**Kick-off: child thermal manikin**

Research groups that study clothing can measure how adult wear keeps in warmth and lets out sweat. For children they still scale adult results. We will build a heated, sweating manikin with a child's body, and the wheeled stand that carries it and makes it walk. Institutes will buy about six a year for their own climate chambers and service them with their own technicians. It is a premium product: trustworthy readings come before cost.

What it must do:

- **Body:** stature 1400 mm, to wear clothing of size 140.
- **Heat:** skin at 35 °C, with up to 600 W per square metre available. Heat loss is reported separately for head, chest, back and each segment of each limb, within 2 %.
- **Sweat:** water reaches the skin of every segment, controlled segment by segment.
- **Walking:** ISO 15831, scaled to this stature: 45 double steps a minute, heels travelling 520 mm and wrists 435 mm, each within 80 mm.
- **Poses:** standing, or seated with hips, knees and elbows at right angles, held under 5 kg of wet clothing.
- **Rough handling:** a 100 N pull on a hand or foot, in any direction, does no damage.

What it must fit:

- The existing cabinet gives 48 V and 1100 W, water at 2 bar through 6 mm tube, and an RS-485 bus.
- The chamber door is 1.1 m wide and 2.1 m high. Inside there is 1.8 m of length while it walks.
- The body weighs at most 20 kg, and everything together at most 90 kg.
- The stand does not tip when leaned 10 degrees, with or without the body.
- The walking drive leaves no gap that can crush a hand or foot (ISO 13854).

The air is humid, and the manikin wets itself. Assume that water gets everywhere.

**Design reasoning**

## What the brief really asks

The zones come to 15: head, chest, back, and six on each side. At 700 W/m² the heaters total 835 W, so the skin measures 835 / 700 = 1.19 m².

Clothed, at perhaps 60 W/m², the body loses only 71 W. Two percent of that is 1.4 W. Anything that warms the body unmeasured must stay well below this, and that shapes the whole machine.

The structural case is 100 N at a hand or foot. At the sole, 738 mm below the hip, it makes 74 N m.

## Choices that set the layout

| Question | Taken | Alternative | Why it loses |
|---|---|---|---|
| What moves the limbs? | Rods from a crank on the stand | Motors in hips and shoulders | Four motors losing 1 W each put 4 W into the body; 1.4 W is allowed |
| Where is the heater? | Outside the shell | Inside it | At 600 W/m², 2.5 mm of nylon (0.25 W/m K) costs 6 K; 0.2 mm of epoxy (1 W/m K) costs 0.12 K |
| How are shells made? | Printed nylon | Laminate in moulds | 27 different shells and covers need moulds, for six sets a year |
| How is a leg held? | On both sides of the hip | By its outer link alone | 74 N m on a 28 × 6.3 mm nylon cheek (185 mm³) is 400 MPa |
| Where does the body hang? | A post through the crown | An arm into the back | The arm would pierce every jacket |

## A skin that measures

Heater and nickel sensing wire are stitched on a glass knit, drawn over the shell, covered with copper mesh and bonded in epoxy. This 1 mm layer is the skin. The print carries it, insulates inward and bears the limbs' loads. A flush thermistor in each zone checks the wire.

Four equal boards have four channels each, and one channel is spare. The chest takes 144 W / 48 V = 3 A, so each board has one 4 A channel with thicker leads.

A manifold with 15 valves feeds 115 pores through splitters. A valve takes 0.7 W, so all 15 held open would put 11 W into the trunk, where 1.4 W is allowed for the whole body. Each board must therefore open its valves one at a time, in short pulses that add up to at most 3 s a minute: 4 × 0.7 W × 3 / 60 = 0.14 W. The design doesn't include this timing yet.

## Joints that hold, joints that run free

**Elbows, knees and ankles** only hold poses. On each side a disc spring presses link, fibre washer and hub together: 970 N × (0.3 × 10.2 mm + 0.15 × 8.6 mm) = 4.2 N m, or 8.4 N m a joint. A level calf and foot ask about 2.

**Hips** must do both. A 4 mm steel blade hangs from the spine in the 5.2 mm gap between the thighs. It carries an axle with a ball bearing for each leg; the outer side turns in a link on the chest. While walking, a wave washer keeps the friction disc 0.2 mm off the blade. For a pose, a nut in the outer link presses the disc on with 1500 N: at 26 mm and a friction of 0.3 that is 11.7 N m, and the thrust washer brings it to about 13. A level leg asks about 7.

**Shoulders** turn on a hollow 20 mm shaft in two bearings, 40 mm apart. A sideways pull at the hand makes 45 N m: 66 MPa in the shaft and about 1200 N on a bearing rated 2450 N. A brass-tipped screw, reached through the back, locks 4.5 N m where a level arm asks 2.1.

Walking friction in these four joints is about 0.3 W.

## The walking drive

A 50 mm crank throw on a 68 mm lever rocks each rocker about 47 degrees each way. The 346 mm leg rocker moves the heel about 500 mm. With its rod set so that the arm hangs straight at mid-stroke, the 260 mm arm rocker swings it 56 degrees, and the wrist travels 2 × 420 × sin 28° = 394 mm. Each hub drives a leg and the arm of the same side in opposite directions.

Walking asks an estimated 3 N m at the crank, and stiff clothing 2 more. The worm gearmotor gives 25 N m, so its current limit is set to 10 and it stops when a limb snags.

The rods need an open front, so each stand needs a safety switch for the chamber door, which isn't in the model yet. When the door opens, its relay must drop a contactor in the motor's supply. The motor may restart only by hand, with a button outside, once the chamber is seen to be empty.

## Hanging and standing

One 20 mm bar runs from the spine block through the crown to the hanger. A sideways pull at a foot, 1.47 m below the hanger, makes 147 N m / 785 mm³ = 187 MPa there. At the hole for the hanger's bolt, half that moment on about 310 mm³ makes some 235 MPa, which asks for cold-drawn bar. The stand is slotted profile on six castors; the rear pair bears the drive's overhang.

## Pieces and processes

| Pieces | Material | Process, and what it asks |
|---|---|---|
| Shells, covers, hip duct | PA12 | Powder printing; bonded seats have 0.4 mm play, so paired hubs are aligned on a mandrel |
| Links, shoulder brackets, bearing blocks | Aluminium 6061 | Milling |
| Hubs, pivot screws, hip plates, hip hubs, hip nuts, shoulder shafts, pores | Stainless 303 | Turning; running faces in one set-up |
| Hip axle | Stainless 304 | Turning, then riveting |
| Hip blade, keyed washers | Stainless 304 | Laser |
| Friction washers and discs | Phenolic laminate | Milled from sheet |
| Manifold | Stainless 316 | Sawn bar, drilled |
| Crown post, crankshaft, rocker axle | Stainless 303 | Bright bar or turning |
| Spine, rockers, cranks, drive plate | Aluminium 6061 | Laser, drilled in jigs |
| Blocks, hanger; sleeve, rocker hubs | Aluminium 6061 | Sawn; turned |
| Frame, rods | Aluminium 6063 | Sawn profile and tube |
| Drive guards; side panels | Aluminium 5052; ABS | Laser and bending; routing |
| Zone boards | FR4 | Etched and soldered |

Bearings, valves, connectors, rod ends, gearmotor, castors and heater sleeves are bought, as will be the door's safety switch, its relay, contactor and button.

## Getting lines past the joints

Arm lines pass the shaft's 12 mm bore. Leg lines lie flat in a 4.2 mm duct behind the blade and leave through a curved slot into each thigh, with slack for the hip. Three connectors in each thigh let a finished leg be plugged in. Elbows, knees and ankles have slots with slit sponge seals.

## Assembly and service

Limbs are finished on the bench, but the thighs stay open. Both legs slide onto the axle, the chest drops over the spine, and the arms slide in from the sides. Head and crown sleeve follow. The legs' lines are joined in the open thighs and the others through the open back, and they are leak-tested before these close. The back cover's own lines plug in last. Each limb segment has its own screwed cover.

## Check against the brief

- **Stature 1400 mm:** met. Hoods need a hole for the post; gloves and shoes need one for the rods. The body's girths have yet to be compared with size 140.
- **35 °C, 600 W/m²:** met by rating, 700.
- **Heat loss within 2 %:** dry, to be tested; the electronics aim at 1 %. The 14 unheated links cover 0.025 m², 2 % of the skin but 6 % at an upper arm (0.0036 against 0.059 m²), which calibration must absorb. Sweating, to be tested too: the pulsed valves put at most 0.14 W into the trunk, where 0.3 W is allowed: that is 2 % of the 15 W that chest and back, (144 + 36) / 700 = 0.26 m², lose when clothed. Walking adds 2 × 0.07 W at the shoulders, 0.28 W in all: too close to call until the bearings' friction is measured. The back alone, 36 / 700 = 0.05 m², loses 3.1 W, so at most 0.06 W of the valves' heat may reach it. The boards' logic adds a steady 4 × 5 V × 0.02 A = 0.4 W to the trunk, wet or dry, which calibration must absorb.
- **Sweat in each zone:** met, with 15 valves. How evenly 115 points wet the skin is to be tested. So is the flow in 3 s a minute: if all 600 W/m² went into evaporation, at 2400 J/g, the board with the most skin (0.34 m²) would need 5 g a minute, or 1.7 g in each second that a valve is open.
- **Walking:** met on the largest throw, about 500 mm (440 to 600 asked) and 394 mm (355 to 515); the drive reaches 60 double steps a minute.
- **Seated pose:** angles met (hip 90, knee 90, elbow 93 degrees), as for standing: every joint's range includes 0. Holding under wet clothing is to be tested: 1.2 kg at 0.35 m adds 4 N m to the hip's 7, against 13.
- **100 N pull:** to be tested. The tightest places are the crown post at its bolt hole, some 235 MPa, and the hip bearing: the stop lug sits 37 mm from the axis, so the bearing sees 2.0 kN against a static rating of 2.36.
- **1100 W:** met in steady running: 835 + 240 for the motor + 11 for the valves, were all open at once = 1086 W, and 600 W/m² takes only 716 of the 835. Motor peaks of 9 A exceed it, so the cabinet must hold back heat for that moment; whether the existing one can is still to be checked.
- **Water and bus:** connections met: the cheek couplings take 6 mm tube, and RS-485 loops through all four boards. The valves' and small fittings' ratings for 2 bar are to be confirmed.
- **Door and length:** met; about 0.96 m wide over the stop button (1.03 m with a castor turned outward) of 1.1, 1.9 m high of 2.1, 1.64 m long with a foot forward of 1.8.
- **Mass:** to be weighed. My budget was 69 kg; the pieces add up to about 79, of which the body is 15. That is over budget but inside the brief's 90 and 20 kg.
- **Tipping:** to be tested; estimated 12 degrees with the stand empty. The angle with the body on it has still to be worked out.
- **Crushing:** to be tested; the rockers clear guards and frame by at least 102 mm at hand height and 120 mm at foot height. ISO 13854 asks 100 and 120, so these gaps must be measured on the first stand. The front stays open for the rods and still needs a risk assessment. Before release for walking, the safety switch must be fitted to each institute's chamber door and be seen to stop the motor.
- **Humidity:** to be tested. The gaps at shoulders and hips stay open, so the boards are varnished. Varnish leaves their plug contacts bare, so these need sealed plugs or a hood.
- **Cost:** not costed.

design.py (build123d, millimetres) builds the pieces and their assembly, and ends with product, the parts list, where each made piece names the folder of its shop programs. Its other words: bodies: what moves as one, the first standing still; joins: how the copies of a body hold; joints: a tree, each at 0 in the pose drawn; stops: copies that meet at the end of a range; loops: pins that close a linkage; cables: drawn only; order: each copy with the way it comes from, and how far; show: about six seconds of the product at work; carries: the load of its use; yearly: how many are made in a year; spec: the ratings, loads, sizes and flows of such a product; drives: what moves each axis. Part 1 of 5:

FILE: design.py
"""Child thermal sweating manikin on its walking stand. X forward, Y to the figure's left, Z up from the soles."""
import functools
import math
from bisect import bisect
from itertools import accumulate

from build123d import *


# ---------------------------------------------------------------- the figure
STATURE = 1400
LIFT = 238  # soles over the floor
# From the skin inward: the winding under its top coat, its bond line, and the wall of the shell
COAT, BOND = 1, 0.15
WALL = 2.5
BED, INSIDE = COAT + BOND, COAT + BOND + WALL
END_WALL = 4  # at the joints
SIDES = {"L": 1, "R": -1}
SHOULDER_X, SHOULDER_Z = -7, 1094
TORSO_FACE, ARM_FACE = 143, 148  # the two sides of the shoulder gap
PELVIS_FACE = 2.6  # half the gap between the pelvis halves
NECK_X, NECK_Z, NECK_SLOPE = -6, 1196, 14
WRIST_Z = 685

# Sections of the left side: z, back, front, inner, outer; then fullness outside and inside (2 is an ellipse),
# widening toward the front, and the rise of the outer edge over the inner one.
HEAD = [(1176, -55, 40, -47, 47, 2, 2), (1196, -53, 41, -46, 46, 2, 2), (1207, -53, 52, -48, 48, 2, 2, -0.06), (1213, -53, 84, -51, 51, 2, 2, -0.2),
        (1222, -54, 100, -54, 54, 2, 2, -0.2), (1236, -56, 104, -59, 59, 2.1, 2.1, -0.16), (1256, -62, 104, -66, 66, 2.2, 2.2, -0.1),
        (1285, -73, 102, -71, 71, 2.3, 2.3, -0.05), (1320, -83, 100, -73, 73, 2.3, 2.3, -0.04), (1350, -80, 92, -67, 67, 2.2, 2.2, -0.03),
        (1375, -65, 74, -55, 55, 2.1, 2.1), (1391, -45, 46, -38, 38, 2, 2), (1398, -24, 24, -22, 22, 2, 2), (STATURE, -13, 13, -13, 13, 2, 2)]
# Relief of the face, each at y and -y: y, z, height, half width, reach below, reach above.
FEATURES = [(26, 1311, -7, 16, 12, 11), (24, 1331, 2, 24, 7, 9), (0, 1238, -1.5, 16, 5, 5), (0, 1224, 2.5, 16, 8, 8), (40, 1286, 2.5, 16, 16, 12)]
FACE = [*FEATURES, (0, 1279, 16, 8.5, 6, 24), (11, 1277, 5, 6, 5, 8), (0, 1258, 5, 17, 3.5, 7), (0, 1247, 4, 14, 5, 3.5)]
INNER_FACE = [*FEATURES, (0, 1284, 11, 7, 6, 19)]
TORSO = [(775, -86, 52, -130, 130, 2.4, 2.4), (800, -84, 53, -126, 126, 2.4, 2.4), (830, -81, 56, -120, 120, 2.5, 2.5), (880, -79, 60, -117, 117, 2.5, 2.5),
         (940, -86, 66, -117, 117, 2.5, 2.5), (995, -94, 72, -121, 121, 2.5, 2.5), (1022, -97, 75, -130, 130, 2.4, 2.4), (1040, -97, 76, -144, 144, 2.3, 2.3),
         (1062, -96, 75, -159, 159, 2.2, 2.2), (1094, -91, 68, -175, 175, 2.2, 2.2), (1128, -81, 54, -170, 170, 2.1, 2.1), (1149, -74, 45, -144, 144, 2, 2),
         (1160, -70, 42, -104, 104, 2, 2), (1172, -65, 40, -72, 72, 2, 2), (1186, -59, 40, -53, 53, 2, 2), (1200, -55, 41, -46, 46, 2, 2), (1216, -52, 42, -45, 45, 2, 2)]
ARM = [(668, -12, 30, 204, 247), (WRIST_Z, -14, 28, 202, 247), (720, -24, 24, 194, 247), (770, -41, 21, 178, 247), (820, -53, 17, 171, 243),
       (860, -54, 10, 168, 234), (900, -56, 11, 164, 229), (950, -65, 14, 156, 223), (992, -70, 15, 152, 215, 2.2, 2.2, 0, 6),
       (1018, -70, 19, 152, 205, 2.2, 2.2, 0, 34), (1030, -67, 28, 152, 195, 2.1, 2.1, 0, 68), (1035, -62, 37, 151, 180, 2, 2, 0, 100),
       (1037, -59, 42, 149.6, 164, 2, 2, 0, 111), (1038, -58, 44, ARM_FACE - 2, ARM_FACE - 2, 2, 2, 0, 112)]
PALM = [(598, 8, 56, 241, 251, 2.5, 2.5), (604, -4, 65, 235, 256, 2.8, 2.8), (618, -9, 66, 229, 258, 2.8, 2.8), (640, -12, 58, 217, 257, 2.5, 2.5),
        (662, -14, 42, 206, 252), (676, -14, 30, 203, 248), (WRIST_Z, -14, 28, 202, 247)]
# Thumb and fingers from tip to root: x, y, z, radius.
FINGERS = [[(66, 205, 580, 7), (63, 205, 602, 8.5), (54, 209, 628, 11), (35, 219, 652, 14), (20, 226, 666, 12)],
           [(74, 235, 549, 7), (70, 242, 570, 8.5), (63, 246, 592, 9.5), (53, 245, 618, 10), (44, 241, 636, 9)],
           [(56, 236, 541, 7), (52, 244, 565, 8.5), (45, 248, 591, 9.7), (36, 246, 617, 10), (31, 243, 636, 9)],
           [(37, 236, 546, 7), (34, 244, 568, 8.3), (27, 248, 592, 9.5), (19, 246, 617, 10), (16, 243, 636, 9)],
           [(18, 236, 563, 6.3), (15, 242, 580, 7.5), (9, 245, 599, 8.5), (3, 244, 620, 9), (4, 241, 638, 8.5)]]
LEG = [(52, -36, 35, 56, 117), (110, -40, 31, 57, 117), (170, -48, 34, 52, 123), (230, -56, 42, 45, 130), (290, -54, 52, 41, 130), (340, -40, 61, 38, 128),
       (386, -32, 68, 35, 129), (440, -42, 72, 32, 131), (500, -58, 77, 24, 136), (570, -70, 79, 17, 140), (635, -76, 77, 16, 141),
       (664, -81, 73, 15, 141, 2.2, 2.6), (682, -86, 69, -8, 141, 2.2, 3), (708, -91, 66, -44, 139, 2.3, 3), (738, -93, 61, -68, 136, 2.4, 2.7),
       (763, -91, 57, -76, 133, 2.4, 2.4), (783, -83, 54, -82, 126, 2.4, 2.4), (800, -68, 48, -78, 109, 2.4, 2.4), (813, -52, 39, -67, 90, 2.4, 2.4),
       (823, -35, 25, -50, 68, 2.3, 2.3)]
FOOT = [(0, -30, 160, 57, 112, 2.4, 2.4, 0.2), (4, -39, 171, 51, 118, 2.4, 2.4, 0.2), (12, -44, 176, 49, 120, 2.4, 2.4, 0.2), (21, -45, 164, 50, 120, 2.4, 2.4, 0.17),
        (30, -44, 127, 52, 119, 2.3, 2.3, 0.08), (40, -41, 88, 54, 118, 2.2, 2.2, 0), (50, -38, 56, 55, 117), (59, -37, 39, 56, 117), (70, -37, 34, 56, 117), (88, -38, 33, 56, 117)]


def filled(row):
    return (*row, *(2.2, 2.2, 0, 0)[len(row) - 5:])


def resampled(rows, step):
    """Rows at even steps, on curves that pass through the given ones and never overshoot them."""
    rows = [filled(r) for r in rows]
    spans = [math.hypot(max(b[0] - a[0], b[0] + b[8] - a[0] - a[8]), (1 if b[8] else 0.6) * max(abs(v - u) for u, v in zip(a[1:5], b[1:5]))) for a, b in zip(rows, rows[1:])]
    rates = [[(v - u) / h for u, v in zip(a, b)] for a, b, h in zip(rows, rows[1:], spans)]
    slopes = [rates[0], *([2 * p * q / (p + q) if p * q > 0 else 0 for p, q in zip(a, b)] for a, b in zip(rates, rates[1:])), rates[-1]]
    run = [0, *accumulate(spans)]
    count, out = max(round(run[-1] / step), 6), []
    for i in range(count + 1):
        k = min(bisect(run, s := run[-1] * i / count) - 1, len(spans) - 1)
        t, h = (s - run[k]) / spans[k], spans[k]
        out.append(tuple((1 + 2 * t) * (1 - t) ** 2 * a + t * (1 - t) ** 2 * h * p + t * t * (3 - 2 * t) * b + t * t * (t - 1) * h * q
                         for a, b, p, q in zip(rows[k], rows[k + 1], slopes[k], slopes[k + 1])))
    return out


def inset(rows, depth):
    """The same rows, so deep under the skin."""
    out = []
    for k, (z, back, front, inner, outer, *shape, rise) in enumerate(rows):
        a, b = rows[max(k - 2, 0)], rows[min(k + 2, len(rows) - 1)]
        along = max(b[0] - a[0], rise and math.hypot(b[0] + b[8] - a[0] - a[8], b[4] - a[4]))
        d = [depth * min(math.hypot(1, (b[i] - a[i]) / along), 3.5) for i in range(1, 5)]
        across = math.hypot(outer - inner, rise)
        cy, cz = (outer - inner) / across, rise / across
        out.append((z + d[2] * cz, back + d[0], front - d[1], inner + d[2], outer - d[3] * cy, *shape, rise - (d[2] + d[3]) * cz))
    return out


def rim_point(row, turn, relief=()):
    """A point of a section; turn is 0 in front, 90 outside and 180 behind."""
    z, back, front, inner, outer, n_out, n_in, egg, rise = row
    c, s = math.cos(math.radians(turn)), math.sin(math.radians(turn))
    n = n_out if s > 0 else n_in
    reach = (abs(c) ** n + abs(s) ** n) ** (-1 / n)
    u, v = reach * c, (1 + reach * s * (1 + egg * reach * c)) / 2
    x, y, z = (back + front + (front - back) * u) / 2, inner + (outer - inner) * v, z + rise * v
    for by, bz, high, wide, below, above in relief if c > 0 else ():
        x += high * sum(math.exp(-((y - at) / wide) ** 2) for at in {by, -by}) * math.exp(-((z - bz) / (above if z > bz else below)) ** 2)
    return Vector(x, y, z)


def rim(row, relief=(), count=24):
    """A section as three splines that meet smoothly; one with a relief has its points crowded toward the front."""
    turns = [360 * k / count - (180 if relief else 90) for k in range(count)]
    points = [rim_point(row, t - 34 * math.sin(math.radians(t)) if relief else t, relief) for t in turns] * 2
    way, third = lambda k: (8 * (points[k + 1] - points[k - 1]) - points[k + 2] + points[k - 2]) / 12, count // 3
    return Wire([Edge.make_spline(points[k:k + third + 1], [way(k), way(k + third)], parameters=list(range(third + 1)), scale=False) for k in range(0, count, third)])


BODIES = {"head": (HEAD, 5), "torso": (TORSO, 12), "arm": (ARM, 14), "palm": (PALM, 7), "leg": (LEG, 14), "foot": (FOOT, 7)}


@functools.cache
def sections(name, depth=0):
    rows = inset(resampled(*BODIES[name]), depth) if depth else resampled(*BODIES[name])
    return [(z + depth * max(1 - z / 16, 0), *rest) for z, *rest in rows]  # over the sole, what lies under the skin is lifted too


@functools.cache
def skin(name, depth=0, low=-1, high=STATURE + 1):
    """A smooth solid through the sections between two heights: the skin itself, or what lies so deep under it."""
    rows = [r for r in sections(name, depth) if low <= r[0] <= high]
    if name == "head":
        return Solid.make_loft([rim(r, INNER_FACE, 30) if depth > BED else rim(r, FACE, 48) for r in rows])
    if name == "foot" and depth > BED:
        return Solid.make_loft([rim(r) for r in rows[1:]]) + Solid.extrude(Face(rim(rows[0])), (0, 0, 4))
    return Solid.make_loft([rim(r) for r in rows])


def finger(joints, depth):
    """A round-tipped loft through the knuckles, so deep under the skin."""
    (x, y, z, r), (nx, ny, nz, _), *_ = joints = [(x, y, z, r - depth) for x, y, z, r in joints]
    tip = [(x + (nx - x) * (depth + h) / (nz - z), y + (ny - y) * (depth + h) / (nz - z), z + depth + h, math.sqrt(r * r - (r - h) ** 2)) for h in (0.4, 2, 4, r)]
    rows = resampled([(z, x - r, x + r, y - r, y + r, 2, 2) for x, y, z, r in tip + joints[1:]], 4)
    return Solid.make_loft([rim(r, count=12) for r in rows])


@functools.cache
def body_under(name, depth):
    """A whole body, so deep under its skin: the palm has its fingers, and the arm its flat face."""
    solid = skin(name, depth)
    if name == "palm":
        solid = solid & box(z0=PALM[0][0] + depth) if depth else solid
        for joints in FINGERS:
            solid += finger(joints, depth)
    return solid & box(y0=ARM_FACE) if name == "arm" else solid


def spot(name, z, turn, depth=0):
    """A plane on the skin, or so deep under it, whose z points outward."""
    rows = fine_sections(name)
    k = bisect([r[0] for r in rows], z)
    row, relief = rows[k], FACE if name == "head" else ()
    normal = (rim_point(row, turn + 1, relief) - rim_point(row, turn - 1, relief)).cross(rim_point(rows[k + 1], turn, relief) - rim_point(rows[k - 1], turn, relief)).normalized()
    return Plane(rim_point(row, turn, relief) - normal * depth, z_dir=normal)


@functools.cache
def fine_sections(name):
    return resampled(BODIES[name][0], 1)


def handed(shape, side):
    return shape if side > 0 else shape.mirror(Plane.XZ)


# ---------------------------------------------------------------- joints and shells
FAR = 600
# Pivot x, middle y, pivot z, half width over the links, barrel radius, range (positive swings the lower link back).
# Elbow, knee and ankle stop where the end walls of their shells meet (100 N at hand or foot: 5 MPa at most); the hip stops on its blade.
HINGES = {"elbow": (-18, 195, 890, 31, 27, (-93, 2)), "knee": (20, 82, 369, 46, 44, (-1.7, 90.3)), "ankle": (2, 86.5, 46, 30, 36, (-22.5, 42)), "hip": (-5, 0, 738, 134, 0, (-90, 25))}
SHOULDER_RANGE = (-170, 60)
HIP_X, HIP_Z = HINGES["hip"][0], HINGES["hip"][2]
LINK_R, LINK_T, LINK_SCREWS = 14, 7, (23, 43)
FIBRE_T, HUB_COLLAR, HUB_SHANK, HUB_D, HUB_FLATS = 1, 6, 6, 24, 21
FLAT = LINK_T + FIBRE_T + HUB_COLLAR  # from a link's outside to the side of the barrel
CHEEK_GAP = 0.7
GLUE = 0.4  # on the diameter of a printed seat; the two hubs of a hinge are bonded in line on one mandrel
SEAM, GASKET_SQUEEZE = 1, 0.5  # round every cover, at the wrists and at the neck: a gap, and a sponge gasket that it squeezes by a third
CHEEK_T = FLAT - LINK_T - CHEEK_GAP
# Seen from the side, from the pivot, back to front: the lower edge of the upper shell and the upper edge of the lower one.
UPPER_EDGE = {"elbow": [(-150, 16.5), (16.5, 16.5), (150, 80)], "knee": [(-150, 150), (-16.5, 16.5), (150, 16.5)], "ankle": [(-150, 86), (-15, 16.5), (15, 16.5), (150, 72)]}
LOWER_EDGE = {"elbow": [(-150, 15), (-14.6, 15), (-14.6, -15), (14.5, -15), (22.5, -34), (150, -38)],
              "knee": [(-150, -151), (-13.6, -14.6), (14.6, -14.6), (14.6, 15), (150, 15)],
              "ankle": [(-150, -28), (-21.5, 1.5), (-8, -14.6), (10.5, -14.6), (19.2, 9.2), (200, 10)],
              "hip": [(-76, 130), (-9.5, -14.6), (150, -16)]}
HIP_SEAM_Z, HIP_SEAM_SAG, HIP_SEAM_SLOPE = 811, 25, 7
# The leads of the legs leave their duct by a spout round the hip axis: its radius, its ends and its screw (0 is ahead, 90 is up), its width, and the slot that clears it
SPOUT_R, SPOUT_ARC, SPOUT_SCREW, SPOUT_W, SPOUT_SLOT = 56, (120, 156), 168, 13, 16
# The cheek of a hip link runs up into the chest at full width, and its root widens inside the wall: corners (y, height over the hip axis) and half width
HIP_CHEEK_FOOT, HIP_CHEEK_TOP, HIP_CHEEK_RUN_OUT, HIP_ROOT, HIP_ROOT_HALF = 15.5, 59, (115, 92), [(112, 65), (112, 88), (122, 104)], 24
# The slot in the elbow's barrel lies toward the front, so that it stays open by 14 at full bend: its ends (0 is behind, 90 is up), and the bead on the front one
CABLE_WAY_W, ELBOW_WAY, ELBOW_BEAD = 14, (70, 146), 3.8
KEY_PORT_Y, KEY_PORT_D, PORT_PLUG_X = 107, 6, -70  # in the back, behind the lock of each shoulder
BLADE_T, HIP_DISC_D, HIP_PLATE_D, HIP_PLATE_T, HIP_BOSS_D, HIP_BOSS_FLATS = 4, 62, 84, 3, 37, 34
DISC_LIFT = 0.2  # between blade and friction disc while a hip is free
PLATE_FOOT = BLADE_T / 2 + DISC_LIFT + FIBRE_T
# The flange of a shoulder shaft lies flush in the arm's end wall, on six M5 screws; three ribs run from that wall down the inside of the arm
ARM_FLANGE_D, ARM_FLANGE_T, ARM_FLANGE_FLAT, ARM_SCREW_R, ARM_END_WALL, ARM_WAY_D = 80, 4, 38, 34, 12, 16
ARM_RIB_XS, ARM_RIB_T, ARM_RIB = (-34, -16, 2), 3, [(ARM_FACE + 1, 1125), (170, 1125), (170, 1050), (155, 985), (ARM_FACE + 1, 985)]
TORSO_END_WALL, SHOULDER_OPENING_D = 5, 58
INSERT_HOLE = {3: (4, 4), 5: (6, 6), 6: (7, 8)}  # thread, hole and length of the stock heat-set inserts, which are made for a hole 1 over the thread
WRIST_LUG, HEEL_LUG, LUG_D, LUG_L = (-17, 225, 675), (-46, 86, 30), 18, 12
# The hand is plugged into the forearm and held by two M3 screws, from behind and from the inner side
WRIST_SPIGOT_D, WRIST_SPIGOT_L, WRIST_PLATE_T, WRIST_SCREW_R, WRIST_CONNECTOR_D = 32, 12, 5, 19.5, 16
SPINE_X, SPINE_T = 24, 8
POSTS, POST_L = [(side * y, z) for y, z in ((62, 872), (42, 1108)) for side in (1, -1)], 80
CROWN_POST_D, CROWN_SEAT = 20, 1382
# Face ports: y, z, outer face of the seat, seat diameter, thread of the socket, and the two flats that keep it from turning.
EYE_PORT, CHEEK_PORT, PORT_WALL = (25, 1312, 90, 26, 20, 18), (29, 1283, 96, 19, 12, 10.5), 6
# Openings in the back of the shells: middle y and z, width, height, corner radius, x of the skin there
HATCHES = {"torso": (0, 993, 168, 284, 22, -70), "upper arm": (186, 1008, 36, 84, 12, -68), "forearm": (211, 785, 36, 104, 12, -45),
           "thigh": (80, 600, 60, 230, 22, -70), "calf": (87, 212, 42, 140, 16, -52)}
HATCH_TAPER = 0.15
PALM_HATCH = ((12, 217, 640), 27, 30, 46, 8)  # its middle, its slope, width, height and corner radius
SOLE = (0, -22, 140, 63, 106, 2.4, 2.4, 0.2, 0)
# Each limb cover and sole has two M3 screws, on lugs that reach in from the rim: z and turn, or x and y on a sole
COVER_SCREWS = {"upper arm": ((974, 180), (1018, 164)), "forearm": ((742, 182), (828, 170)), "hand": ((626, -118), (655, -105)),
                "thigh": ((495, 180), (704, 161)), "calf": ((151, 181), (272, 179)), "foot": ((-12, 84.5), (128, 84.5))}
COVER_SEAT, COVER_SINK, COVER_LUG_W, COVER_LUG_L, COVER_LUG_T = 5, 2, 11, 18, 6
# The two longest shells lie aslant in the printer.
NESTING = {"torso": (0, -39, 0), "thigh": (150, 150, 15)}
PORE_D, PORE_HOLE, PORE_L, PORE_TAIL, PAD_D, PAD_DEPTH = 4, 4.3, 4, 5, 14, 7
COAT_MARGIN = 0.3  # a winding ends so far short of what moves or meets at a joint
STUB_D, STUB_DEPTH = 6, INSIDE + 0.5  # the potted ends of a winding reach through the shell
DRAIN_D, DRAINS = 3, {"forearm": (698, -135), "hand": (611, -90), "foot": (76, 84.5)}  # at the lowest point of each hollow: z and turn, or x and y on a sole
# The in-line connectors of a leg snap into three clips on a bar across the thigh, behind its cover; that of the back cover into one on the cover
LINE_PLUG_D, LINE_PLUG_L, LINE_WAIST_D, LINE_WAIST_L = 12, 44, 10, 12.4
CLIP_WALL, CLIP_H, CLIP_MOUTH, CLIP_BAR_T = 1.5, 12, 8.8, 4
THIGH_CLIPS = {zone: Plane((-24, y, 645), x_dir=(-1, 0, 0), z_dir=(0, 0, 1)) for zone, y in (("foot", 64), ("calf", 80), ("thigh", 96))}
BACK_CLIP = Plane((-70.5, 0, 927))


def pairs(*spots):
    return [(z, side * turn) for z, turn in spots for side in (1, -1)]


TEMPLE, FLANK, RECESS_D = (1319, 58), (879, 80), 7  # the pores there stand in a recess
RECESSES = {"head": pairs(TEMPLE), "chest": pairs(FLANK)}
# Each zone: its body, the place of its water splitter, its pores (z, turn) and its heater's watts, 700 to a square metre of skin.
ZONES = {"head": ("head", (1290, 180), pairs(TEMPLE, (1346, 81), (1355, 35), (1261, 82), (1257, 23), (1322, 148)), 77),
         "chest": ("torso", (980, 0), [*pairs((1075, 22), (915, 24), FLANK, (988, 86), (851, 66), (1140, 25)), (1168, 0)], 144),
         "back": ("torso", (1000, 180), pairs((895, 166), (940, 152), (985, 162), (1035, 153), (1080, 168)), 36),
         "upper arm": ("arm", (995, 0), [(1031, 100), (1022, 42), (958, 45), (955, 135), (1000, 92), (975, -70), (1024, 135)], 41),
         "forearm": ("arm", (775, 0), [(812, 70), (795, 120), (745, 40), (735, 115), (800, -80)], 29),
         "hand": ("palm", (655, 100), [(636, 80), (622, -45)], 23),
         "thigh": ("leg", (600, 0), [(765, 28), (688, 72), (655, 20), (600, 60), (545, 12), (530, 110), (470, 50), (620, 122), (540, -70), (455, -30), (750, 140), (620, -55), (475, 135), (490, -125)], 116),
         "calf": ("leg", (215, 0), [(305, 75), (275, 12), (235, 112), (200, 55), (145, 90), (255, -70), (160, -35), (190, -115), (135, 25)], 54),
         "foot": ("foot", (38, 0), [(27, 50), (25, 0), (24, -62)], 26)}
# Where each zone's thermistor lies flush in the skin
SENSOR_SPOTS = {"head": (1274, 170), "chest": (1042, 0), "back": (1050, 180), "upper arm": (985, -38), "forearm": (812, 10), "hand": (634, 135), "thigh": (652, -10), "calf": (257, 0), "foot": (20, 100)}
# Where the leads from the board meet each winding, and the two ends of those from a shell's winding to that of its cover: z and turn, or x and y on a sole
LEAD_SPOTS = {"head": (1262, 180), "chest": (1030, 0), "back": (1035, 180), "upper arm": (1000, -25), "forearm": (800, 10), "hand": (652, 170), "thigh": (640, 0), "calf": (245, 0), "foot": (18, 70)}
COVER_LEADS = {"upper arm": ((985, -110), (996, 175)), "forearm": ((770, 110), (775, 180)), "hand": ((645, 15), (642, -100)), "thigh": ((560, 125), (570, 180)), "calf": ((190, 115), (195, 180)), "foot": ((16, 110), (40, 84.5))}


def box(x0=-FAR, x1=FAR, y0=-FAR, y1=FAR, z0=-FAR, z1=3 * FAR):
    return Solid.make_box(x1 - x0, y1 - y0, z1 - z0, Plane((x0, y0, z0)))


def peg(plane, d, start, end):
    return Solid.make_cylinder(d / 2, end - start, plane.offset(start))


def across(x, y, z, way=1):
    """A plane whose z runs along a joint's axis and whose y points up."""
    return Plane((x, y, z), x_dir=(-way, 0, 0), z_dir=(0, way, 0))


def forward(x, y, z, way=1):
    return Plane((x, y, z), x_dir=(0, way, 0), z_dir=(way, 0, 0))


def slab(joint, edge, close, grow, y0, y1):
    """All that lies above or below an edge, between two sides."""
    x, _, z = HINGES[joint][:3]
    outline = Wire.make_polygon([(x + u, y0, z + w) for u, w in [*edge, (edge[-1][0], close), (edge[0][0], close)]])
    return Solid.extrude(Face(outline.offset_2d(grow, Kind.INTERSECTION) if grow else outline), (0, y1 - y0, 0))


def link_planes(joint):
    x, y, z, half = HINGES[joint][:4]
    return [across(x, y + way * half, z, way) for way in ((1,) if joint == "hip" else (1, -1))]


def shaft_plane(side, y):
    """Across a shoulder's axis; its y points at the stop pin, behind the axis, when the arm stands in the middle of its range."""
    plane = across(SHOULDER_X, side * y, SHOULDER_Z, side)
    return Plane(plane.origin, x_dir=plane.x_dir.rotate(Axis.Y, -sum(SHOULDER_RANGE) / 2 - 90), z_dir=plane.z_dir)


def tab(plane, radius, start, end, low=0):
    """The outline of a link, as a solid."""
    top = LINK_SCREWS[1]
    outline = Wire([Edge.make_three_point_arc((radius, top), (0, top + radius), (-radius, top)), Edge.make_line((-radius, top), (-radius, low)),
                    Edge.make_line((-radius, low), (radius, low)), Edge.make_line((radius, low), (radius, top))])
    return Solid.extrude(plane.offset(start) * Face(outline), plane.z_dir * (end - start))


def keyed(plane, d, flats, start, end):
    return peg(plane, d, start, end) & plane * Solid.make_box(flats, 2 * d, 2 * FAR, Plane((-flats / 2, -d, -FAR)))


def above_joint(solid, joint, grow=0):
    """The part of a body that belongs to the upper shell: two cheeks, a hollow for the barrel and a pocket for each link."""
    x, y, z, half, barrel, _ = HINGES[joint]
    width = half - FLAT + CHEEK_GAP + grow
    pockets = [tab(p, LINK_R + 0.3 + grow, -LINK_T - CHEEK_T * bool(grow), 40) for p in link_planes(joint)]
    for cutter in (slab(joint, UPPER_EDGE[joint], -FAR, grow, y - 150, y + 150), peg(across(x, y, z), 2 * (barrel + 1 + grow), -width, width), *pockets):
        solid -= cutter
    return solid


def below_joint(solid, joint, grow=0):
    """The part of a body that belongs to the lower shell: the barrel, and shoulders cut back to clear the cheeks and links."""
    x, y, z, half, barrel, _ = HINGES[joint]
    width = half - FLAT - HUB_SHANK * bool(grow)
    return solid - (slab(joint, LOWER_EDGE[joint], FAR, grow, y - 150, y + 150) - peg(across(x, y, z), 2 * (barrel - grow), -width, width))


def cable_way(joint, back=0.75, front=None):
    """A slot through a barrel or the wall over it, by shares of the barrel's radius"""
    x, y, z, _, barrel, _ = HINGES[joint]
    return box(x - back * barrel, x + (front or back) * barrel, y - CABLE_WAY_W / 2, y + CABLE_WAY_W / 2, z + 0.4 * barrel, z + barrel + END_WALL + 2)


SLOT_SEAL_SKIN, SLOT_SEAL_HOLE, SLOT_SEAL_SLIT, SLOT_SEAL_END = 0.3, 9, 0.3, 3


def barrel_slot(joint):
    if joint != "elbow":
        return cable_way(joint)
    x, y, z, _, barrel, _ = HINGES[joint]
    side = across(x, y - CABLE_WAY_W / 2, z)
    return Solid.extrude(side * sector(barrel / 2, barrel + 2, *ELBOW_WAY), side.z_dir * CABLE_WAY_W)


def elbow_bead():
    x, y, z, _, barrel, _ = HINGES["elbow"]
    return peg(Plane(across(x, y, z).from_local_coords(polar(barrel - END_WALL / 2, ELBOW_WAY[1])), z_dir=Y), ELBOW_BEAD, -CABLE_WAY_W / 2 - 1, CABLE_WAY_W / 2 + 1)


def make_slot_seal(joint):
    """Sponge, bonded into the slot of a barrel. The lines pass its hole, and part the lips of its slit as the joint bends"""
    x, y, z, _, barrel, _ = HINGES[joint]
    with BuildPart() as seal:
        add(across(x, y - CABLE_WAY_W, z) * ring(2 * (barrel - END_WALL + SLOT_SEAL_SKIN), 2 * (barrel - SLOT_SEAL_SKIN), 2 * CABLE_WAY_W))
        add(barrel_slot(joint), mode=Mode.INTERSECT)
        reach = seal.part.bounding_box()
        add([peg(Plane((x - (joint == "elbow"), y, z)), SLOT_SEAL_HOLE, 0, barrel + 1), *[elbow_bead()] * (joint == "elbow"),
             box(reach.min.X + SLOT_SEAL_END, reach.max.X - SLOT_SEAL_END - ELBOW_BEAD, y - SLOT_SEAL_SLIT / 2, y + SLOT_SEAL_SLIT / 2)], mode=Mode.SUBTRACT)
    return seal.part


def hub_holes(joint):
    return [keyed(p, HUB_D + GLUE, HUB_FLATS + GLUE, -FLAT - HUB_SHANK - 0.5, -FLAT + 0.5) for p in link_planes(joint)]


def insert_holes(joint):
    return [peg(Plane(p.from_local_coords((0, up, 0)), z_dir=p.z_dir), INSERT_HOLE[5][0], -LINK_T - CHEEK_T - 0.3, -LINK_T + 0.5) for p in link_planes(joint) for up in LINK_SCREWS]


def on_skin(zone, place, sole=False):
    """A plane on the skin of a zone, z outward."""
    return Plane((*place, 0), z_dir=DOWN) if sole else spot(ZONES[zone][0], *place)


def stub_planes(zone):
    """The last is the cover's, if the zone has one."""
    return [on_skin(zone, place, zone == "foot" and k == 2) for k, place in enumerate((LEAD_SPOTS[zone], *COVER_LEADS.get(zone, ())))]


def pore_holes(zone):
    """Through winding and shell: the pores, the thermistor and the drain."""
    holes = [peg(on_skin(zone, place), PORE_HOLE, -PORE_L - PORE_TAIL, 2) for place in (*ZONES[zone][2], SENSOR_SPOTS[zone])]
    return holes + ([peg(on_skin(zone, DRAINS[zone], zone == "foot"), DRAIN_D, -INSIDE - 4, 2)] if zone in DRAINS else [])


def skin_holes(zone):
    return [*pore_holes(zone), *(peg(p, STUB_D + 2 * BOND, -STUB_DEPTH - 2, 2) for p in stub_planes(zone))]


def clip(plane):
    """A ring whose mouth, toward x, opens by 1.2 to let the waist of an in-line connector in: a strain of 1.2 %."""
    with BuildPart() as jaws:
        Cylinder(LINE_WAIST_D / 2 + CLIP_WALL, CLIP_H)
        Cylinder(LINE_WAIST_D / 2, CLIP_H, mode=Mode.SUBTRACT)
        Box(LINE_WAIST_D, CLIP_MOUTH, CLIP_H, align=(Align.MIN, Align.CENTER, Align.CENTER), mode=Mode.SUBTRACT)
    return plane * jaws.part


def clip_foot(plane, half, deep):
    return plane * box(-LINE_WAIST_D / 2 - 0.5 - deep, -LINE_WAIST_D / 2 - 0.5, -half, half, -CLIP_H / 2, CLIP_H / 2)


def splitter_pad(zone, d=PAD_D, reach=0):
    name, place = ZONES[zone][:2]
    return peg(spot(name, *place), d, -PAD_DEPTH - reach, 2)


def hatch_plane(name):
    """In the middle of an opening, z inward."""
    if name == "hand":
        return Plane(PALM_HATCH[0], x_dir=(-1, 0, 0), z_dir=Vector(0, 1, 0).rotate(Axis.X, PALM_HATCH[1]))
    if name == "foot":
        return Plane(((SOLE[1] + SOLE[2]) / 2, (SOLE[3] + SOLE[4]) / 2, 0))
    y, z, *_, x = HATCHES[name]
    return forward(x, y, z)


def hatch(name, grow=0):
    """The plug that parts a cover from its shell: tapered, or straight for a sole."""
    if name == "foot":
        z, back, front, inner, outer, *shape = SOLE
        return Solid.extrude(Face(rim((z - 1, back - grow, front + grow, inner - grow, outer + grow, *shape))), (0, 0, COVER_SEAT + 1.5))
    (wide, high, corner), depths = (PALM_HATCH[2:], (-10, 13)) if name == "hand" else (HATCHES[name][2:5], (-40, 35 if name != "forearm" else 25))

    def outline(depth):
        more = grow - HATCH_TAPER * depth
        flat = Wire.make_rect(wide + 2 * more, high + 2 * more)
        return hatch_plane(name).offset(depth) * Face(flat).fillet_2d(corner + more, flat.vertices()).outer_wire()
    return Solid.make_loft([outline(depth) for depth in depths], ruled=True)


def cover_planes(zone):
    """On the skin at each screw of a cover, z outward and y toward the nearer rim."""
    if zone == "foot":
        return [Plane((x, y, 0), x_dir=(0, way, 0), z_dir=(0, 0, -1)) for (x, y), way in zip(COVER_SCREWS[zone], (-1, 1))]
    spots = [spot(ZONES[zone][0], *place) for place in COVER_SCREWS[zone]]
    return [Plane(p.origin, x_dir=Vector(0, 0, way).cross(p.z_dir), z_dir=p.z_dir) for p, way in zip(spots, (-1, 1))]


def cover_lugs(zone, deep, shallow, grow=0):
    half, reach = COVER_LUG_W / 2 + grow, (COVER_LUG_L if zone != "hand" else COVER_LUG_W) + grow
    return [p * box(-half, half, -half, reach, -deep, -shallow) for p in cover_planes(zone)]


def pads(zone):
    """What stands into the hollow of a limb: the pad of its splitter, and one under each screw of its cover."""
    return [splitter_pad(zone), *cover_lugs(zone, COVER_SEAT, -1)]


def lug_plane(lug):
    return forward(*lug, -1)


def nesting(name, side=1):
    a, b, c = NESTING[name]
    return Rot(a * side, b, c * side)


def shoulder_end():
    """The thick flat wall of an upper arm that faces the chest, and its ribs."""
    ribs = [Solid.extrude(Face(Wire.make_polygon([(x - ARM_RIB_T / 2, y, z) for y, z in ARM_RIB])), (ARM_RIB_T, 0, 0)) for x in ARM_RIB_XS]
    return [peg(across(SHOULDER_X, ARM_FACE, SHOULDER_Z), 126, -10, ARM_END_WALL), *ribs]


def arm_screws():
    return [polar(ARM_SCREW_R, 60 * k) for k in range(6)]


@functools.cache
def upper_arm_wall():
    face = shaft_plane(1, ARM_FACE)
    seat = peg(face, ARM_FLANGE_D + GLUE, -1, ARM_FLANGE_T) & face * box(y0=-ARM_FLANGE_FLAT - GLUE / 2)
    inserts = [peg(Plane(face.from_local_coords(place), z_dir=Y), INSERT_HOLE[5][0], 0, ARM_END_WALL + 0.5) for place in arm_screws()]
    with BuildPart() as shell:
        add(above_joint(body_under("arm", BED), "elbow"))
        add(above_joint(skin("arm", INSIDE), "elbow", END_WALL).cut(*shoulder_end(), *pads("upper arm")), mode=Mode.SUBTRACT)
        add([seat, *inserts, peg(face, ARM_WAY_D, 0, ARM_END_WALL + 0.5), cable_way("elbow", 1.1, 0.9), *insert_holes("elbow"), *skin_holes("upper arm")], mode=Mode.SUBTRACT)
    return shell.part


WRIST = Plane(((PALM[-1][1] + PALM[-1][2]) / 2, (PALM[-1][3] + PALM[-1][4]) / 2, WRIST_Z))
WRIST_SCREWS = [Plane(WRIST.origin + (0, 0, WRIST_SPIGOT_L / 2), z_dir=way) for way in ((-1, 0, 0), (0, -1, 0))]
WRIST_INSERT_R, PALM_FLOOR = WRIST_SPIGOT_D / 2 - 0.2, 610


@functools.cache
def forearm_wall():
    with BuildPart() as shell:
        add(below_joint(skin("arm", BED) & box(z0=WRIST_Z + SEAM, z1=950), "elbow"))
        add(below_joint(skin("arm", INSIDE) & box(z0=WRIST_Z + WRIST_SPIGOT_L, z1=950), "elbow", END_WALL).cut(*pads("forearm")), mode=Mode.SUBTRACT)
        add(barrel_slot("elbow"), mode=Mode.SUBTRACT)
        add(elbow_bead())
        add([peg(WRIST, WRIST_SPIGOT_D + GLUE, -1, WRIST_SPIGOT_L + 0.5), *(peg(p, d, r, 30) for p in WRIST_SCREWS for d, r in ((3.4, 0), (6.2, WRIST_SCREW_R))),
             *hub_holes("elbow"), *skin_holes("forearm")], mode=Mode.SUBTRACT)
    return shell.part


def make_wrist_gasket():
    """Round the spigot, bonded to the forearm, z = 0 on the hand"""
    _, back, front, inner, outer = PALM[-1]
    with BuildPart() as gasket:
        extrude(Face(rim(filled((-GASKET_SQUEEZE, (back - front) / 2, (front - back) / 2, (inner - outer) / 2, (outer - inner) / 2)))), SEAM + GASKET_SQUEEZE, dir=Z)
        Cylinder((WRIST_SPIGOT_D + GLUE) / 2, 4 * SEAM, mode=Mode.SUBTRACT)
    return gasket.part


def lug_boss(lug, grow=0):
    return peg(lug_plane(lug), LUG_D + 2 * grow, -LUG_L - grow, 0)


def lug_hole(lug):
    return peg(lug_plane(lug), INSERT_HOLE[6][0], -INSERT_HOLE[6][1] - 1, 1)


@functools.cache
def hand_wall():
    r = WRIST_SPIGOT_D / 2
    with BuildPart() as shell:
        add(body_under("palm", BED))
        add((skin("palm", INSIDE, 603) & box(z0=PALM_FLOOR, z1=WRIST_Z - WRIST_PLATE_T)).cut(*pads("hand")), mode=Mode.SUBTRACT)
        add([WRIST * turned((0, -1), (r, -1), (r, WRIST_SPIGOT_L - 1), (r - 1, WRIST_SPIGOT_L), (0, WRIST_SPIGOT_L)), lug_boss(WRIST_LUG)])
        add([peg(WRIST, WRIST_CONNECTOR_D + GLUE, -WRIST_PLATE_T - 1, WRIST_SPIGOT_L + 1), *(peg(p, INSERT_HOLE[3][0], r - INSERT_HOLE[3][1] - 1.5, r + 1) for p in WRIST_SCREWS),
             lug_hole(WRIST_LUG), *skin_holes("hand")], mode=Mode.SUBTRACT)
    return shell.part


def hip_recess(grow=0, deeper=0):
    """The flat wedge in which the hip link and its cheek swing."""
    return slab("hip", LOWER_EDGE["hip"], 150, grow, HINGES["hip"][3] - FLAT - deeper, 200)


def spout_outline(wide, start, finish):
    with BuildSketch() as outline:
        SlotArc(Edge.make_circle(SPOUT_R, start_angle=start, end_angle=finish), wide)
    return outline.sketch


def pelvis_room(solid):
    """What is left of a hollow between the flat face, the top and the hip recess of a pelvis half."""
    boss = peg(across(HIP_X, 0, HIP_Z), HIP_PLATE_D + 2 * END_WALL, 0, PLATE_FOOT + HIP_PLATE_T + END_WALL)
    return (solid & box(y0=PELVIS_FACE + END_WALL, z1=LEG[-1][0] - END_WALL)).cut(hip_recess(END_WALL, HUB_SHANK), boss)


@functools.cache
def thigh_wall():
    inside, seat, (low, high) = across(HIP_X, 0, HIP_Z), PLATE_FOOT + HIP_PLATE_T, HINGES["hip"][5]
    slot = Plane((HIP_X, 0, HIP_Z), x_dir=(1, 0, 0), z_dir=(0, -1, 0)) * spout_outline(SPOUT_SLOT, SPOUT_ARC[0] + low, SPOUT_SCREW + high)
    with BuildPart() as shell:
        add(above_joint(skin("leg", BED) & box(y0=PELVIS_FACE), "knee") - hip_recess())
        add(above_joint(pelvis_room(skin("leg", INSIDE)), "knee", END_WALL).cut(*pads("thigh"), clip_foot(THIGH_CLIPS["calf"], 80, CLIP_BAR_T)), mode=Mode.SUBTRACT)
        add([clip(p) for p in THIGH_CLIPS.values()])
        add(peg(inside, HIP_PLATE_D + 1, 0, seat), mode=Mode.SUBTRACT)
        extrude(slot, PELVIS_FACE + END_WALL + 0.5, dir=inside.z_dir, mode=Mode.SUBTRACT)
        add([keyed(inside, HIP_BOSS_D + GLUE, HIP_BOSS_FLATS + GLUE, 0, seat + END_WALL + 1),
             cable_way("knee", 0.9), *hub_holes("hip"), *insert_holes("knee"), *skin_holes("thigh")], mode=Mode.SUBTRACT)
    return shell.part


@functools.cache
def calf_wall():
    with BuildPart() as shell:
        add(above_joint(below_joint(skin("leg", BED) & box(z1=450), "knee"), "ankle"))
        add(above_joint(below_joint(skin("leg", INSIDE) & box(z1=450), "knee", END_WALL), "ankle", END_WALL).cut(*pads("calf")), mode=Mode.SUBTRACT)
        add([barrel_slot("knee"), cable_way("ankle"), *hub_holes("knee"), *insert_holes("ankle"), *skin_holes("calf")], mode=Mode.SUBTRACT)
    return shell.part


@functools.cache
def foot_wall():
    with BuildPart() as shell:
        add(below_joint(skin("foot", BED), "ankle"))
        add(below_joint(skin("foot", INSIDE), "ankle", END_WALL).cut(*pads("foot")), mode=Mode.SUBTRACT)
        add(lug_boss(HEEL_LUG))
        add([lug_hole(HEEL_LUG), barrel_slot("ankle"), *hub_holes("ankle"), *skin_holes("foot")], mode=Mode.SUBTRACT)
    return shell.part


def over_neck_seam(gap=0):
    return Pos(NECK_X, 0, NECK_Z + gap) * Rot(0, NECK_SLOPE, 0) * box(-200, 200, -200, 200, 0, 300)


def under_hip_seam():
    sag = HIP_SEAM_Z - HIP_SEAM_SAG
    corners = [(0, 150, sag), (0, 150, 600), (0, -150, 600), (0, -150, sag)]
    outline = Wire([Edge.make_three_point_arc(corners[3], (0, 0, HIP_SEAM_Z), corners[0]), *(Edge.make_line(a, b) for a, b in zip(corners, corners[1:]))])
    way = Vector(150, 0, 0).rotate(Axis.Y, -HIP_SEAM_SLOPE)
    return Solid.extrude(Pos(Vector(HIP_X, 0, 0) - way) * Face(outline), 2 * way)


def hip_prism(corners, half):
    """Over the left hip axis, so far to the front and back of it."""
    return Solid.extrude(Face(Wire.make_polygon([(HIP_X - half, y, HIP_Z + up) for y, up in corners])), (2 * half, 0, 0))


def hip_roots():
    corners = [(HINGES["hip"][3] - LINK_T - CHEEK_T, HIP_CHEEK_TOP), *HIP_ROOT, (TORSO_FACE, HIP_ROOT[-1][1]), (TORSO_FACE, HIP_CHEEK_TOP)]
    return [handed(hip_prism(corners, HIP_ROOT_HALF), side) for side in (1, -1)]


def hip_cheeks(grow=0):
    """28 x 6.3 all the way: 100 N on the lower insert give 20 MPa."""
    outer, inner = (HINGES["hip"][3] - LINK_T - less for less in (0, CHEEK_T))
    corners = [(inner, HIP_CHEEK_FOOT), *[(y + grow, up) for y, up in ((outer, HIP_CHEEK_FOOT), (outer, HIP_CHEEK_TOP), HIP_CHEEK_RUN_OUT)], HIP_ROOT[0], (inner, HIP_CHEEK_TOP)]
    return [handed(hip_prism(corners, LINK_R + grow), side) for side in (1, -1)]


def hip_pockets():
    return [handed(tab(link_planes("hip")[0], LINK_R + 0.3, -LINK_T, 10), side) for side in (1, -1)]


def key_ports(d):
    return [peg(forward(SHOULDER_X, side * KEY_PORT_Y, SHOULDER_Z, -1), d, 0, 100) for side in (1, -1)]


def post_bores():
    return [peg(forward(SPINE_X - POST_L, y, z, -1), 10.5, 4, 60) for y, z in POSTS]


NECK_COLLAR, NECK_COLLAR_T, NECK_COLLAR_L, NECK_FLOOR, HEAD_CEILING, CROWN_BOSS_D = (-47, 34, -39, 39), 3, 6, 4, 1394, 32
NECK_PLAY, NECK_GASKET_W = 0.5, 5


def neck_ring(grow, low, high):
    """The outline of the head's collar, grown by so much, between two heights over the seam."""
    back, front, inner, outer = NECK_COLLAR
    tube = Solid.extrude(Face(rim((NECK_Z - 40, back - grow, front + grow, inner - grow, outer + grow, 2, 2, 0, 0))), (0, 0, 80))
    return (tube & over_neck_seam(low)) - over_neck_seam(high)


def torso_under(depth):
    return (skin("torso", depth) & box(y0=-TORSO_FACE, y1=TORSO_FACE)) - under_hip_seam() - over_neck_seam()


@functools.cache
def torso_wall():
    """Chest and back cover in one, with a cheek on each side for the hip link, a lip under the neck and four posts for the spine."""
    end = TORSO_FACE - TORSO_END_WALL
    # A shoulder's bracket slides in through the end wall, with 1 to spare all round.
    holes = [*insert_holes("hip"), peg(across(SHOULDER_X, end, SHOULDER_Z), SHOULDER_OPENING_D, -1, 10),
             box(SPINE_X - BRACKET_H - 1, SPINE_X + 1, end - 1, end + 10, SHOULDER_Z - BRACKET_R - 1, SHOULDER_Z + BRACKET_R + 1)]
    holes += [handed(h, -1) for h in holes]
    with BuildPart() as shell:
        add(torso_under(BED))
        add(((skin("torso", INSIDE) & box(y0=-end, y1=end)) - over_neck_seam(-NECK_FLOOR)).cut(*hip_roots(), splitter_pad("chest"), splitter_pad("back"), clip_foot(BACK_CLIP, 3, 10)), mode=Mode.SUBTRACT)
        add([*hip_pockets(), neck_ring(NECK_PLAY, -NECK_FLOOR - 1, 1)], mode=Mode.SUBTRACT)
        add([*hip_cheeks(), clip(BACK_CLIP)])
        for y, z in POSTS:
            add(peg(forward(SPINE_X + SPINE_T, y, z), 14, 0, 60) & skin("torso", BED + WALL / 2))
            add(peg(forward(SPINE_X - POST_L, y, z, -1), 16, 0, 60) & skin("torso", BED + WALL / 2))
            holes += [peg(forward(SPINE_X + SPINE_T, y, z), INSERT_HOLE[5][0], -1, 8), peg(forward(SPINE_X - POST_L, y, z, -1), 5.5, -1, 5)]
        add([*holes, *post_bores(), *key_ports(KEY_PORT_D), *skin_holes("chest"), *skin_holes("back")], mode=Mode.SUBTRACT)
    return shell.part


PORTS = [(forward(x, side * y, z), *sizes) for y, z, x, *sizes in (EYE_PORT, CHEEK_PORT) for side in (1, -1)]


def crown_boss(grow=0):
    return peg(Plane.XY, CROWN_BOSS_D + 2 * grow, CROWN_SEAT, STATURE + grow)


def make_head():
    bosses = [crown_boss(), *(peg(p, seat + 4, -PORT_WALL, 25) for p, seat, *_ in PORTS)]
    with BuildPart() as head:
        add(skin("head", BED) & over_neck_seam(SEAM))
        add((skin("head", INSIDE, high=HEAD_CEILING) & over_neck_seam(SEAM + NECK_FLOOR)).cut(*bosses, splitter_pad("head")), mode=Mode.SUBTRACT)
        add([crown_boss(), neck_ring(0, -NECK_COLLAR_L, SEAM + 1)])
        add(neck_ring(-NECK_COLLAR_T, -NECK_COLLAR_L - 1, SEAM + NECK_FLOOR + 1), mode=Mode.SUBTRACT)
        add([peg(p, seat + 3, -PORT_WALL, -1) for p, seat, *_ in PORTS])
        add([peg(p, seat, -2, 0) for p, seat, *_ in PORTS])
        add([peg(p, seat + 0.4, 0, 20) for p, seat, *_ in PORTS] + [peg(p, seat + 2.4, -PORT_WALL - 8, -PORT_WALL) for p, seat, *_ in PORTS], mode=Mode.SUBTRACT)
        add(peg(Plane.XY, CROWN_POST_D + 0.4, CROWN_SEAT - 1, STATURE + 1), mode=Mode.SUBTRACT)
        add([*(keyed(p, d + 0.4, flats + 0.4, -PORT_WALL - 1, 1) for p, _, d, flats in PORTS), *skin_holes("head")], mode=Mode.SUBTRACT)
    return head.part


def make_neck_gasket():
    """Bonded on the chest's lip; the set collar under the crown fixes how far the head squeezes it."""
    with BuildPart() as gasket:
        add(neck_ring(NECK_PLAY + NECK_GASKET_W, 0, SEAM + GASKET_SQUEEZE))
        add(neck_ring(NECK_PLAY, -1, 2 * SEAM + GASKET_SQUEEZE), mode=Mode.SUBTRACT)
    return gasket.part


def make_chest():
    with BuildPart() as chest:
        add(nesting("torso") * (torso_wall() - hatch("torso", SEAM)))
    return chest.part


def make_back_cover():
    with BuildPart() as cover:
        add(torso_wall())
        add(hatch("torso"), mode=Mode.INTERSECT)
    return cover.part


@functools.cache
def gasket(zone):
    """A strip of sponge round an opening, as deep as winding and wall, and bonded to both"""
    name, opening = ZONES[zone][0], "torso" if zone == "back" else zone
    strip = (skin(name) & (hatch(opening, SEAM) - hatch(opening, -GASKET_SQUEEZE))) - skin(name, INSIDE, 603 if zone == "hand" else -1)
    return strip.solids().sort_by(SortBy.VOLUME)[-1]


def make_gasket(zone, side=1):
    with BuildPart() as strip:
        add(handed(gasket(zone), side))
    return strip.part


WALLS = {"upper arm": upper_arm_wall, "forearm": forearm_wall, "hand": hand_wall, "thigh": thigh_wall, "calf": calf_wall, "foot": foot_wall}


@functools.cache
def opened(zone):
    with BuildPart() as shell:
        add(WALLS[zone]() - hatch(zone, SEAM))
        add(cover_lugs(zone, COVER_SEAT + COVER_LUG_T, COVER_SEAT))
        add([peg(p, INSERT_HOLE[3][0], -COVER_SEAT - COVER_LUG_T - 1, -COVER_SEAT + 1) for p in cover_planes(zone)], mode=Mode.SUBTRACT)
    return shell.part


@functools.cache
def lid(zone):
    with BuildPart() as cover:
        add(WALLS[zone]() & hatch(zone))
        add([peg(p, d, -deep, 2) for p in cover_planes(zone) for d, deep in ((3.4, COVER_SEAT + 1), (6.2, COVER_SINK))], mode=Mode.SUBTRACT)
    return cover.part


def make_limb(zone, side):
    with BuildPart() as limb:
        add((nesting(zone, side) if zone in NESTING else Location()) * handed(opened(zone), side))
    return limb.part


def make_limb_cover(zone, side):
    with BuildPart() as cover:
        add(handed(lid(zone), side))
    return cover.part


# The hinges at the upper and lower end of each limb shell.
ENDS = {"upper arm": (None, "elbow"), "forearm": ("elbow", None), "thigh": (None, "knee"), "calf": ("knee", "ankle"), "foot": ("ankle", None)}

@functools.cache
def layer(name):
    """The outermost millimetre of a body."""
    return torso_under(0) - skin(name, COAT) if name == "torso" else body_under(name, 0) - body_under(name, COAT)


@functools.cache
def coating(zone):
    """The layer of a zone up to its joints, with room for all that stands in the skin."""
    gap, sheet, holes = COAT_MARGIN, layer(ZONES[zone][0]), pore_holes(zone)
    holes += [peg(on_skin(zone, place), RECESS_D, -2 * COAT, 2) for place in RECESSES.get(zone, ())]
    if zone in COVER_SCREWS:
        holes += [peg(p, 6.2, -COVER_SEAT, 2) for p in cover_planes(zone)]
    if zone == "head":
        sheet, holes = sheet & over_neck_seam(SEAM), holes + [crown_boss(gap), *(peg(p, seat + 3 + gap, -PORT_WALL - 1, 25) for p, seat, *_ in PORTS)]
    elif zone == "chest":
        holes += [*hip_cheeks(BOND), *hip_pockets(), *key_ports(KEY_PORT_D + 2 * gap)]
    elif zone == "back":
        holes += post_bores()
    elif zone == "upper arm":
        sheet = sheet & box(z0=850)
    elif zone == "forearm":
        sheet, holes = sheet & box(z0=WRIST_Z + SEAM, z1=950), holes + [peg(p, 6.2, 0, 30) for p in WRIST_SCREWS]
    elif zone == "hand":
        holes.append(lug_boss(WRIST_LUG, BOND))
    elif zone == "thigh":
        sheet = (sheet & box(y0=PELVIS_FACE)) - hip_recess(gap, gap)
    elif zone == "calf":
        sheet = sheet & box(z1=450)
    else:
        holes.append(lug_boss(HEEL_LUG, BOND))
    top, bottom = ENDS.get(zone, (None, None))
    if top:
        sheet -= slab(top, LOWER_EDGE[top], FAR, gap, HINGES[top][1] - 150, HINGES[top][1] + 150)
    return (above_joint(sheet, bottom, gap) if bottom else sheet).cut(*holes)


@functools.cache
def winding(zone, cover=False):
    """The skin itself. Heater and nickel sensing wire come stitched at a pitch of 3 on a knitted glass sleeve, a glove for the hand, and are tested before it is drawn over
    the shell. A copper mesh goes over them, and all is bonded under 0.2 of heat-conducting epoxy, sanded and painted: the sensing wire reads the skin within 0.1 K at
    250 W a square metre. Its ends and its cut-out are potted in stubs through the shell. A cover has a winding of its own, in series with the shell's"""
    sheet, stubs = coating(zone), stub_planes(zone)
    if cover or zone == "back":
        sheet, stubs = sheet & hatch("torso" if zone == "back" else zone), stubs[-1:]
    elif zone != "head":
        sheet, stubs = sheet - hatch("torso" if zone == "chest" else zone, SEAM), stubs[:2]
    return sheet.solids().sort_by(SortBy.VOLUME)[-1].fuse(*(peg(p, STUB_D, -STUB_DEPTH, -COAT / 2) for p in stubs))


def make_winding(zone, side=1, cover=False):
    with BuildPart() as heater:
        add(handed(winding(zone, cover), side))
    return heater.part


# ---------------------------------------------------------------- plain features
LOW, HIGH = (Align.CENTER, Align.CENTER, Align.MIN), (Align.CENTER, Align.CENTER, Align.MAX)


def turned(*profile):
    """A body of revolution about Z from (radius, z) corners."""
    with BuildPart() as part:
        with BuildSketch(Plane.XZ):
            Polygon(*profile, align=None)
        revolve(axis=Axis.Z)
    return part.part


def ring(bore, outside, high):
    return turned((bore / 2, 0), (outside / 2, 0), (outside / 2, high), (bore / 2, high))


def hole(at, along, d, depth, **cut):
    """A hole for the drilling jig; one that is tapped is drawn at the thread's major diameter."""
    return dict(at=tuple(at), along=tuple(along), d=d, depth=depth, **cut)


def drilled(holes):
    cutters = []
    for h in holes:
        plane, r = Plane(h["at"], z_dir=h["along"]), h["d"] / 2
        mouth = [(h["tap"] / 2, -1), (h["tap"] / 2, h["thread"]), (r, h["thread"])] if h.get("thread") else [(h.get("tap", h["d"]) / 2, -1)]
        r = mouth[-1][0]
        if rim := h.get("countersink", 0) / 2:
            mouth = [(rim, -1), (rim, 0), (r, rim - r)]
        corners = [(0, -1), *mouth, (r, h["depth"]), (0, h["depth"] + 0.6 * r)]
        cutters.append(plane * Solid.revolve(Face(Wire.make_polygon([(a, 0, b) for a, b in corners])), 360, Axis.Z))
    return cutters


def tapped(at, along, size, thread=None, through=None):
    core = {3: 2.5, 4: 3.3, 5: 4.2, 6: 5, 8: 6.8}[size]
    return hole(at, along, core, through, tap=size) if through else hole(at, along, core, thread + round(size / 2), tap=size, thread=thread)


X, Y, Z, DOWN, BACK, RIGHT = (1, 0, 0), (0, 1, 0), (0, 0, 1), (0, 0, -1), (-1, 0, 0), (0, -1, 0)


def polar(radius, angle):
    return radius * math.cos(math.radians(angle)), radius * math.sin(math.radians(angle))


# ---------------------------------------------------------------- joint pieces; z = 0 is the outside of the link
# A pivot screw presses a disc spring (970 N as drawn), a keyed washer, the flange of the bush, the link and a fibre washer on the hub.
# That holds 4.2 N m a link and 8.4 N m a hinge; a level calf and foot ask 2 N m. The keyed washer turns with the hub, so no torque reaches the screw.
LINK_EDGE, LINK_BORE, CAP_BORE, CAP_DEPTH, WASHER_BORE, WASHER_DEPTH = 1.5, 14, 20.4, 5, 15.5, 3.5
JOURNAL, JOURNAL_R, HEXAGON, HEXAGON_L = 12, 5.98, 10.4, 1.9
BUSH_FLANGE_T, KEYED_T, SPRING_T, SPRING_H = 1, 1.5, 0.9, 1
JOURNAL_OVER = BUSH_FLANGE_T + KEYED_T - 0.3  # from the seat of the bush to the journal's end, which stays clear of the spring
HUB_L, JOURNAL_L = HUB_COLLAR + HUB_SHANK, FIBRE_T + LINK_T - CAP_DEPTH + JOURNAL_OVER
HUB_PROFILE = [(4, -HUB_L), (HUB_D / 2 - 0.5, -HUB_L), (HUB_D / 2, 0.5 - HUB_L), (HUB_D / 2, -HUB_COLLAR), (LINK_R, -HUB_COLLAR), (LINK_R, 0),
               (JOURNAL_R, 0), (JOURNAL_R, JOURNAL_L - 0.3), (JOURNAL_R - 0.3, JOURNAL_L), (4, JOURNAL_L)]


def make_link():
    with BuildPart() as link:
        with BuildSketch():
            with Locations((0, LINK_SCREWS[1] / 2)):
                SlotCenterToCenter(LINK_SCREWS[1], 2 * LINK_R, rotation=90)
        extrude(amount=-LINK_T)
        chamfer(link.edges().group_by(Axis.Z)[-1], LINK_EDGE)
        CounterBoreHole(LINK_BORE / 2, CAP_BORE / 2, CAP_DEPTH)
        with Locations(*[(0, up) for up in LINK_SCREWS]):
            CounterBoreHole(5.5 / 2, WASHER_BORE / 2, WASHER_DEPTH)
    return link.part


def hexagon_in_ring(flats, outside):
    with BuildSketch() as outline:
        Circle(outside / 2)
        RegularPolygon(flats / 2, 6, major_radius=False, mode=Mode.SUBTRACT)
    return outline.sketch


def make_hub():
    """Bonded into a barrel, z = 0 on its friction face"""
    with BuildPart() as hub:
        add(turned(*HUB_PROFILE))
        with Locations(*[(side * (HUB_FLATS / 2 + 5), 0, -HUB_COLLAR) for side in (1, -1)]):
            Box(10, HUB_D, HUB_SHANK, align=HIGH, mode=Mode.SUBTRACT)
        extrude(Pos(0, 0, JOURNAL_L) * hexagon_in_ring(HEXAGON, HUB_D), HEXAGON_L, dir=DOWN, mode=Mode.SUBTRACT)
    return hub.part


CAP_D, CAP_T, PIVOT_PILOT, PIVOT_RELIEF, PIVOT_END, KEY_AF, KEY_DEPTH = 20, 1.6, -1, -3, -14, 4, 2.5  # M8
PIVOT_PROFILE = [(0, PIVOT_END), (3.2, PIVOT_END), (4, PIVOT_END + 0.8), (4, PIVOT_RELIEF), (3.15, PIVOT_RELIEF), (3.15, PIVOT_PILOT), (4, PIVOT_PILOT), (4, 0),
                 (CAP_D / 2, 0), (CAP_D / 2, CAP_T - 0.4), (CAP_D / 2 - 0.4, CAP_T), (0, CAP_T)]


def make_keyed_washer():
    with BuildPart() as washer:
        extrude(hexagon_in_ring(HEXAGON + 0.2, CAP_D), KEYED_T, dir=Z)
    return washer.part


def make_pivot_screw():
    with BuildPart() as screw:
        add(turned(*PIVOT_PROFILE))
        with BuildSketch(Plane.XY.offset(CAP_T)):
            RegularPolygon(KEY_AF / 2, 6, major_radius=False)
        extrude(amount=-KEY_DEPTH, mode=Mode.SUBTRACT)
        add(drilled([hole((0, 0, CAP_T), DOWN, KEY_AF, KEY_DEPTH + 1)]), mode=Mode.SUBTRACT)
    return screw.part


# Bore, outside, thickness
FIBRES = {"Friction washer": (JOURNAL + 0.4, 27, FIBRE_T), "Hip friction disc": (40, HIP_DISC_D, FIBRE_T)}
# A hip is drawn free, as it walks. It turns on a sealed 6001 ball bearing in its plate and on the bush of its link, and a wave washer (25 N) lifts the friction disc
# off the blade: 0.07 N m, which is 0.08 W at 45 double steps a minute. One nut, under the same cap as the other pivots, locks it for a pose: two thirds of a turn
# close the gap and press the disc spring (1500 N) through link, hub and plate on the blade, 13 N m against the 7 N m of a level leg. Stud and nut stand still.
# The plate's lug stops on the blade: 100 N at the foot give 125 MPa.
AXLE_D, AXLE_GRIP, AXLE_HALF, PLATE_H, STOP_R, STOP_H, STOP_HALF = 14, 0.06, 12, 14, 32, 2.8, 10
# The axle is pressed into the blade up to a countersunk head, and riveted flush into a countersink on the other side: the two heads bear the pull of either stud.
AXLE_HEAD_D, AXLE_PILOT_D = 16, 10
HIP_BEARING, HIP_BEARING_LIP, WAVE_WASHER, WAVE_SHIM_T = (12, 28, 8), 25, (12.2, 18, 0.2, 0.8), 0.5  # bore, outside, width; the washer as it sits, 1.4 high when free
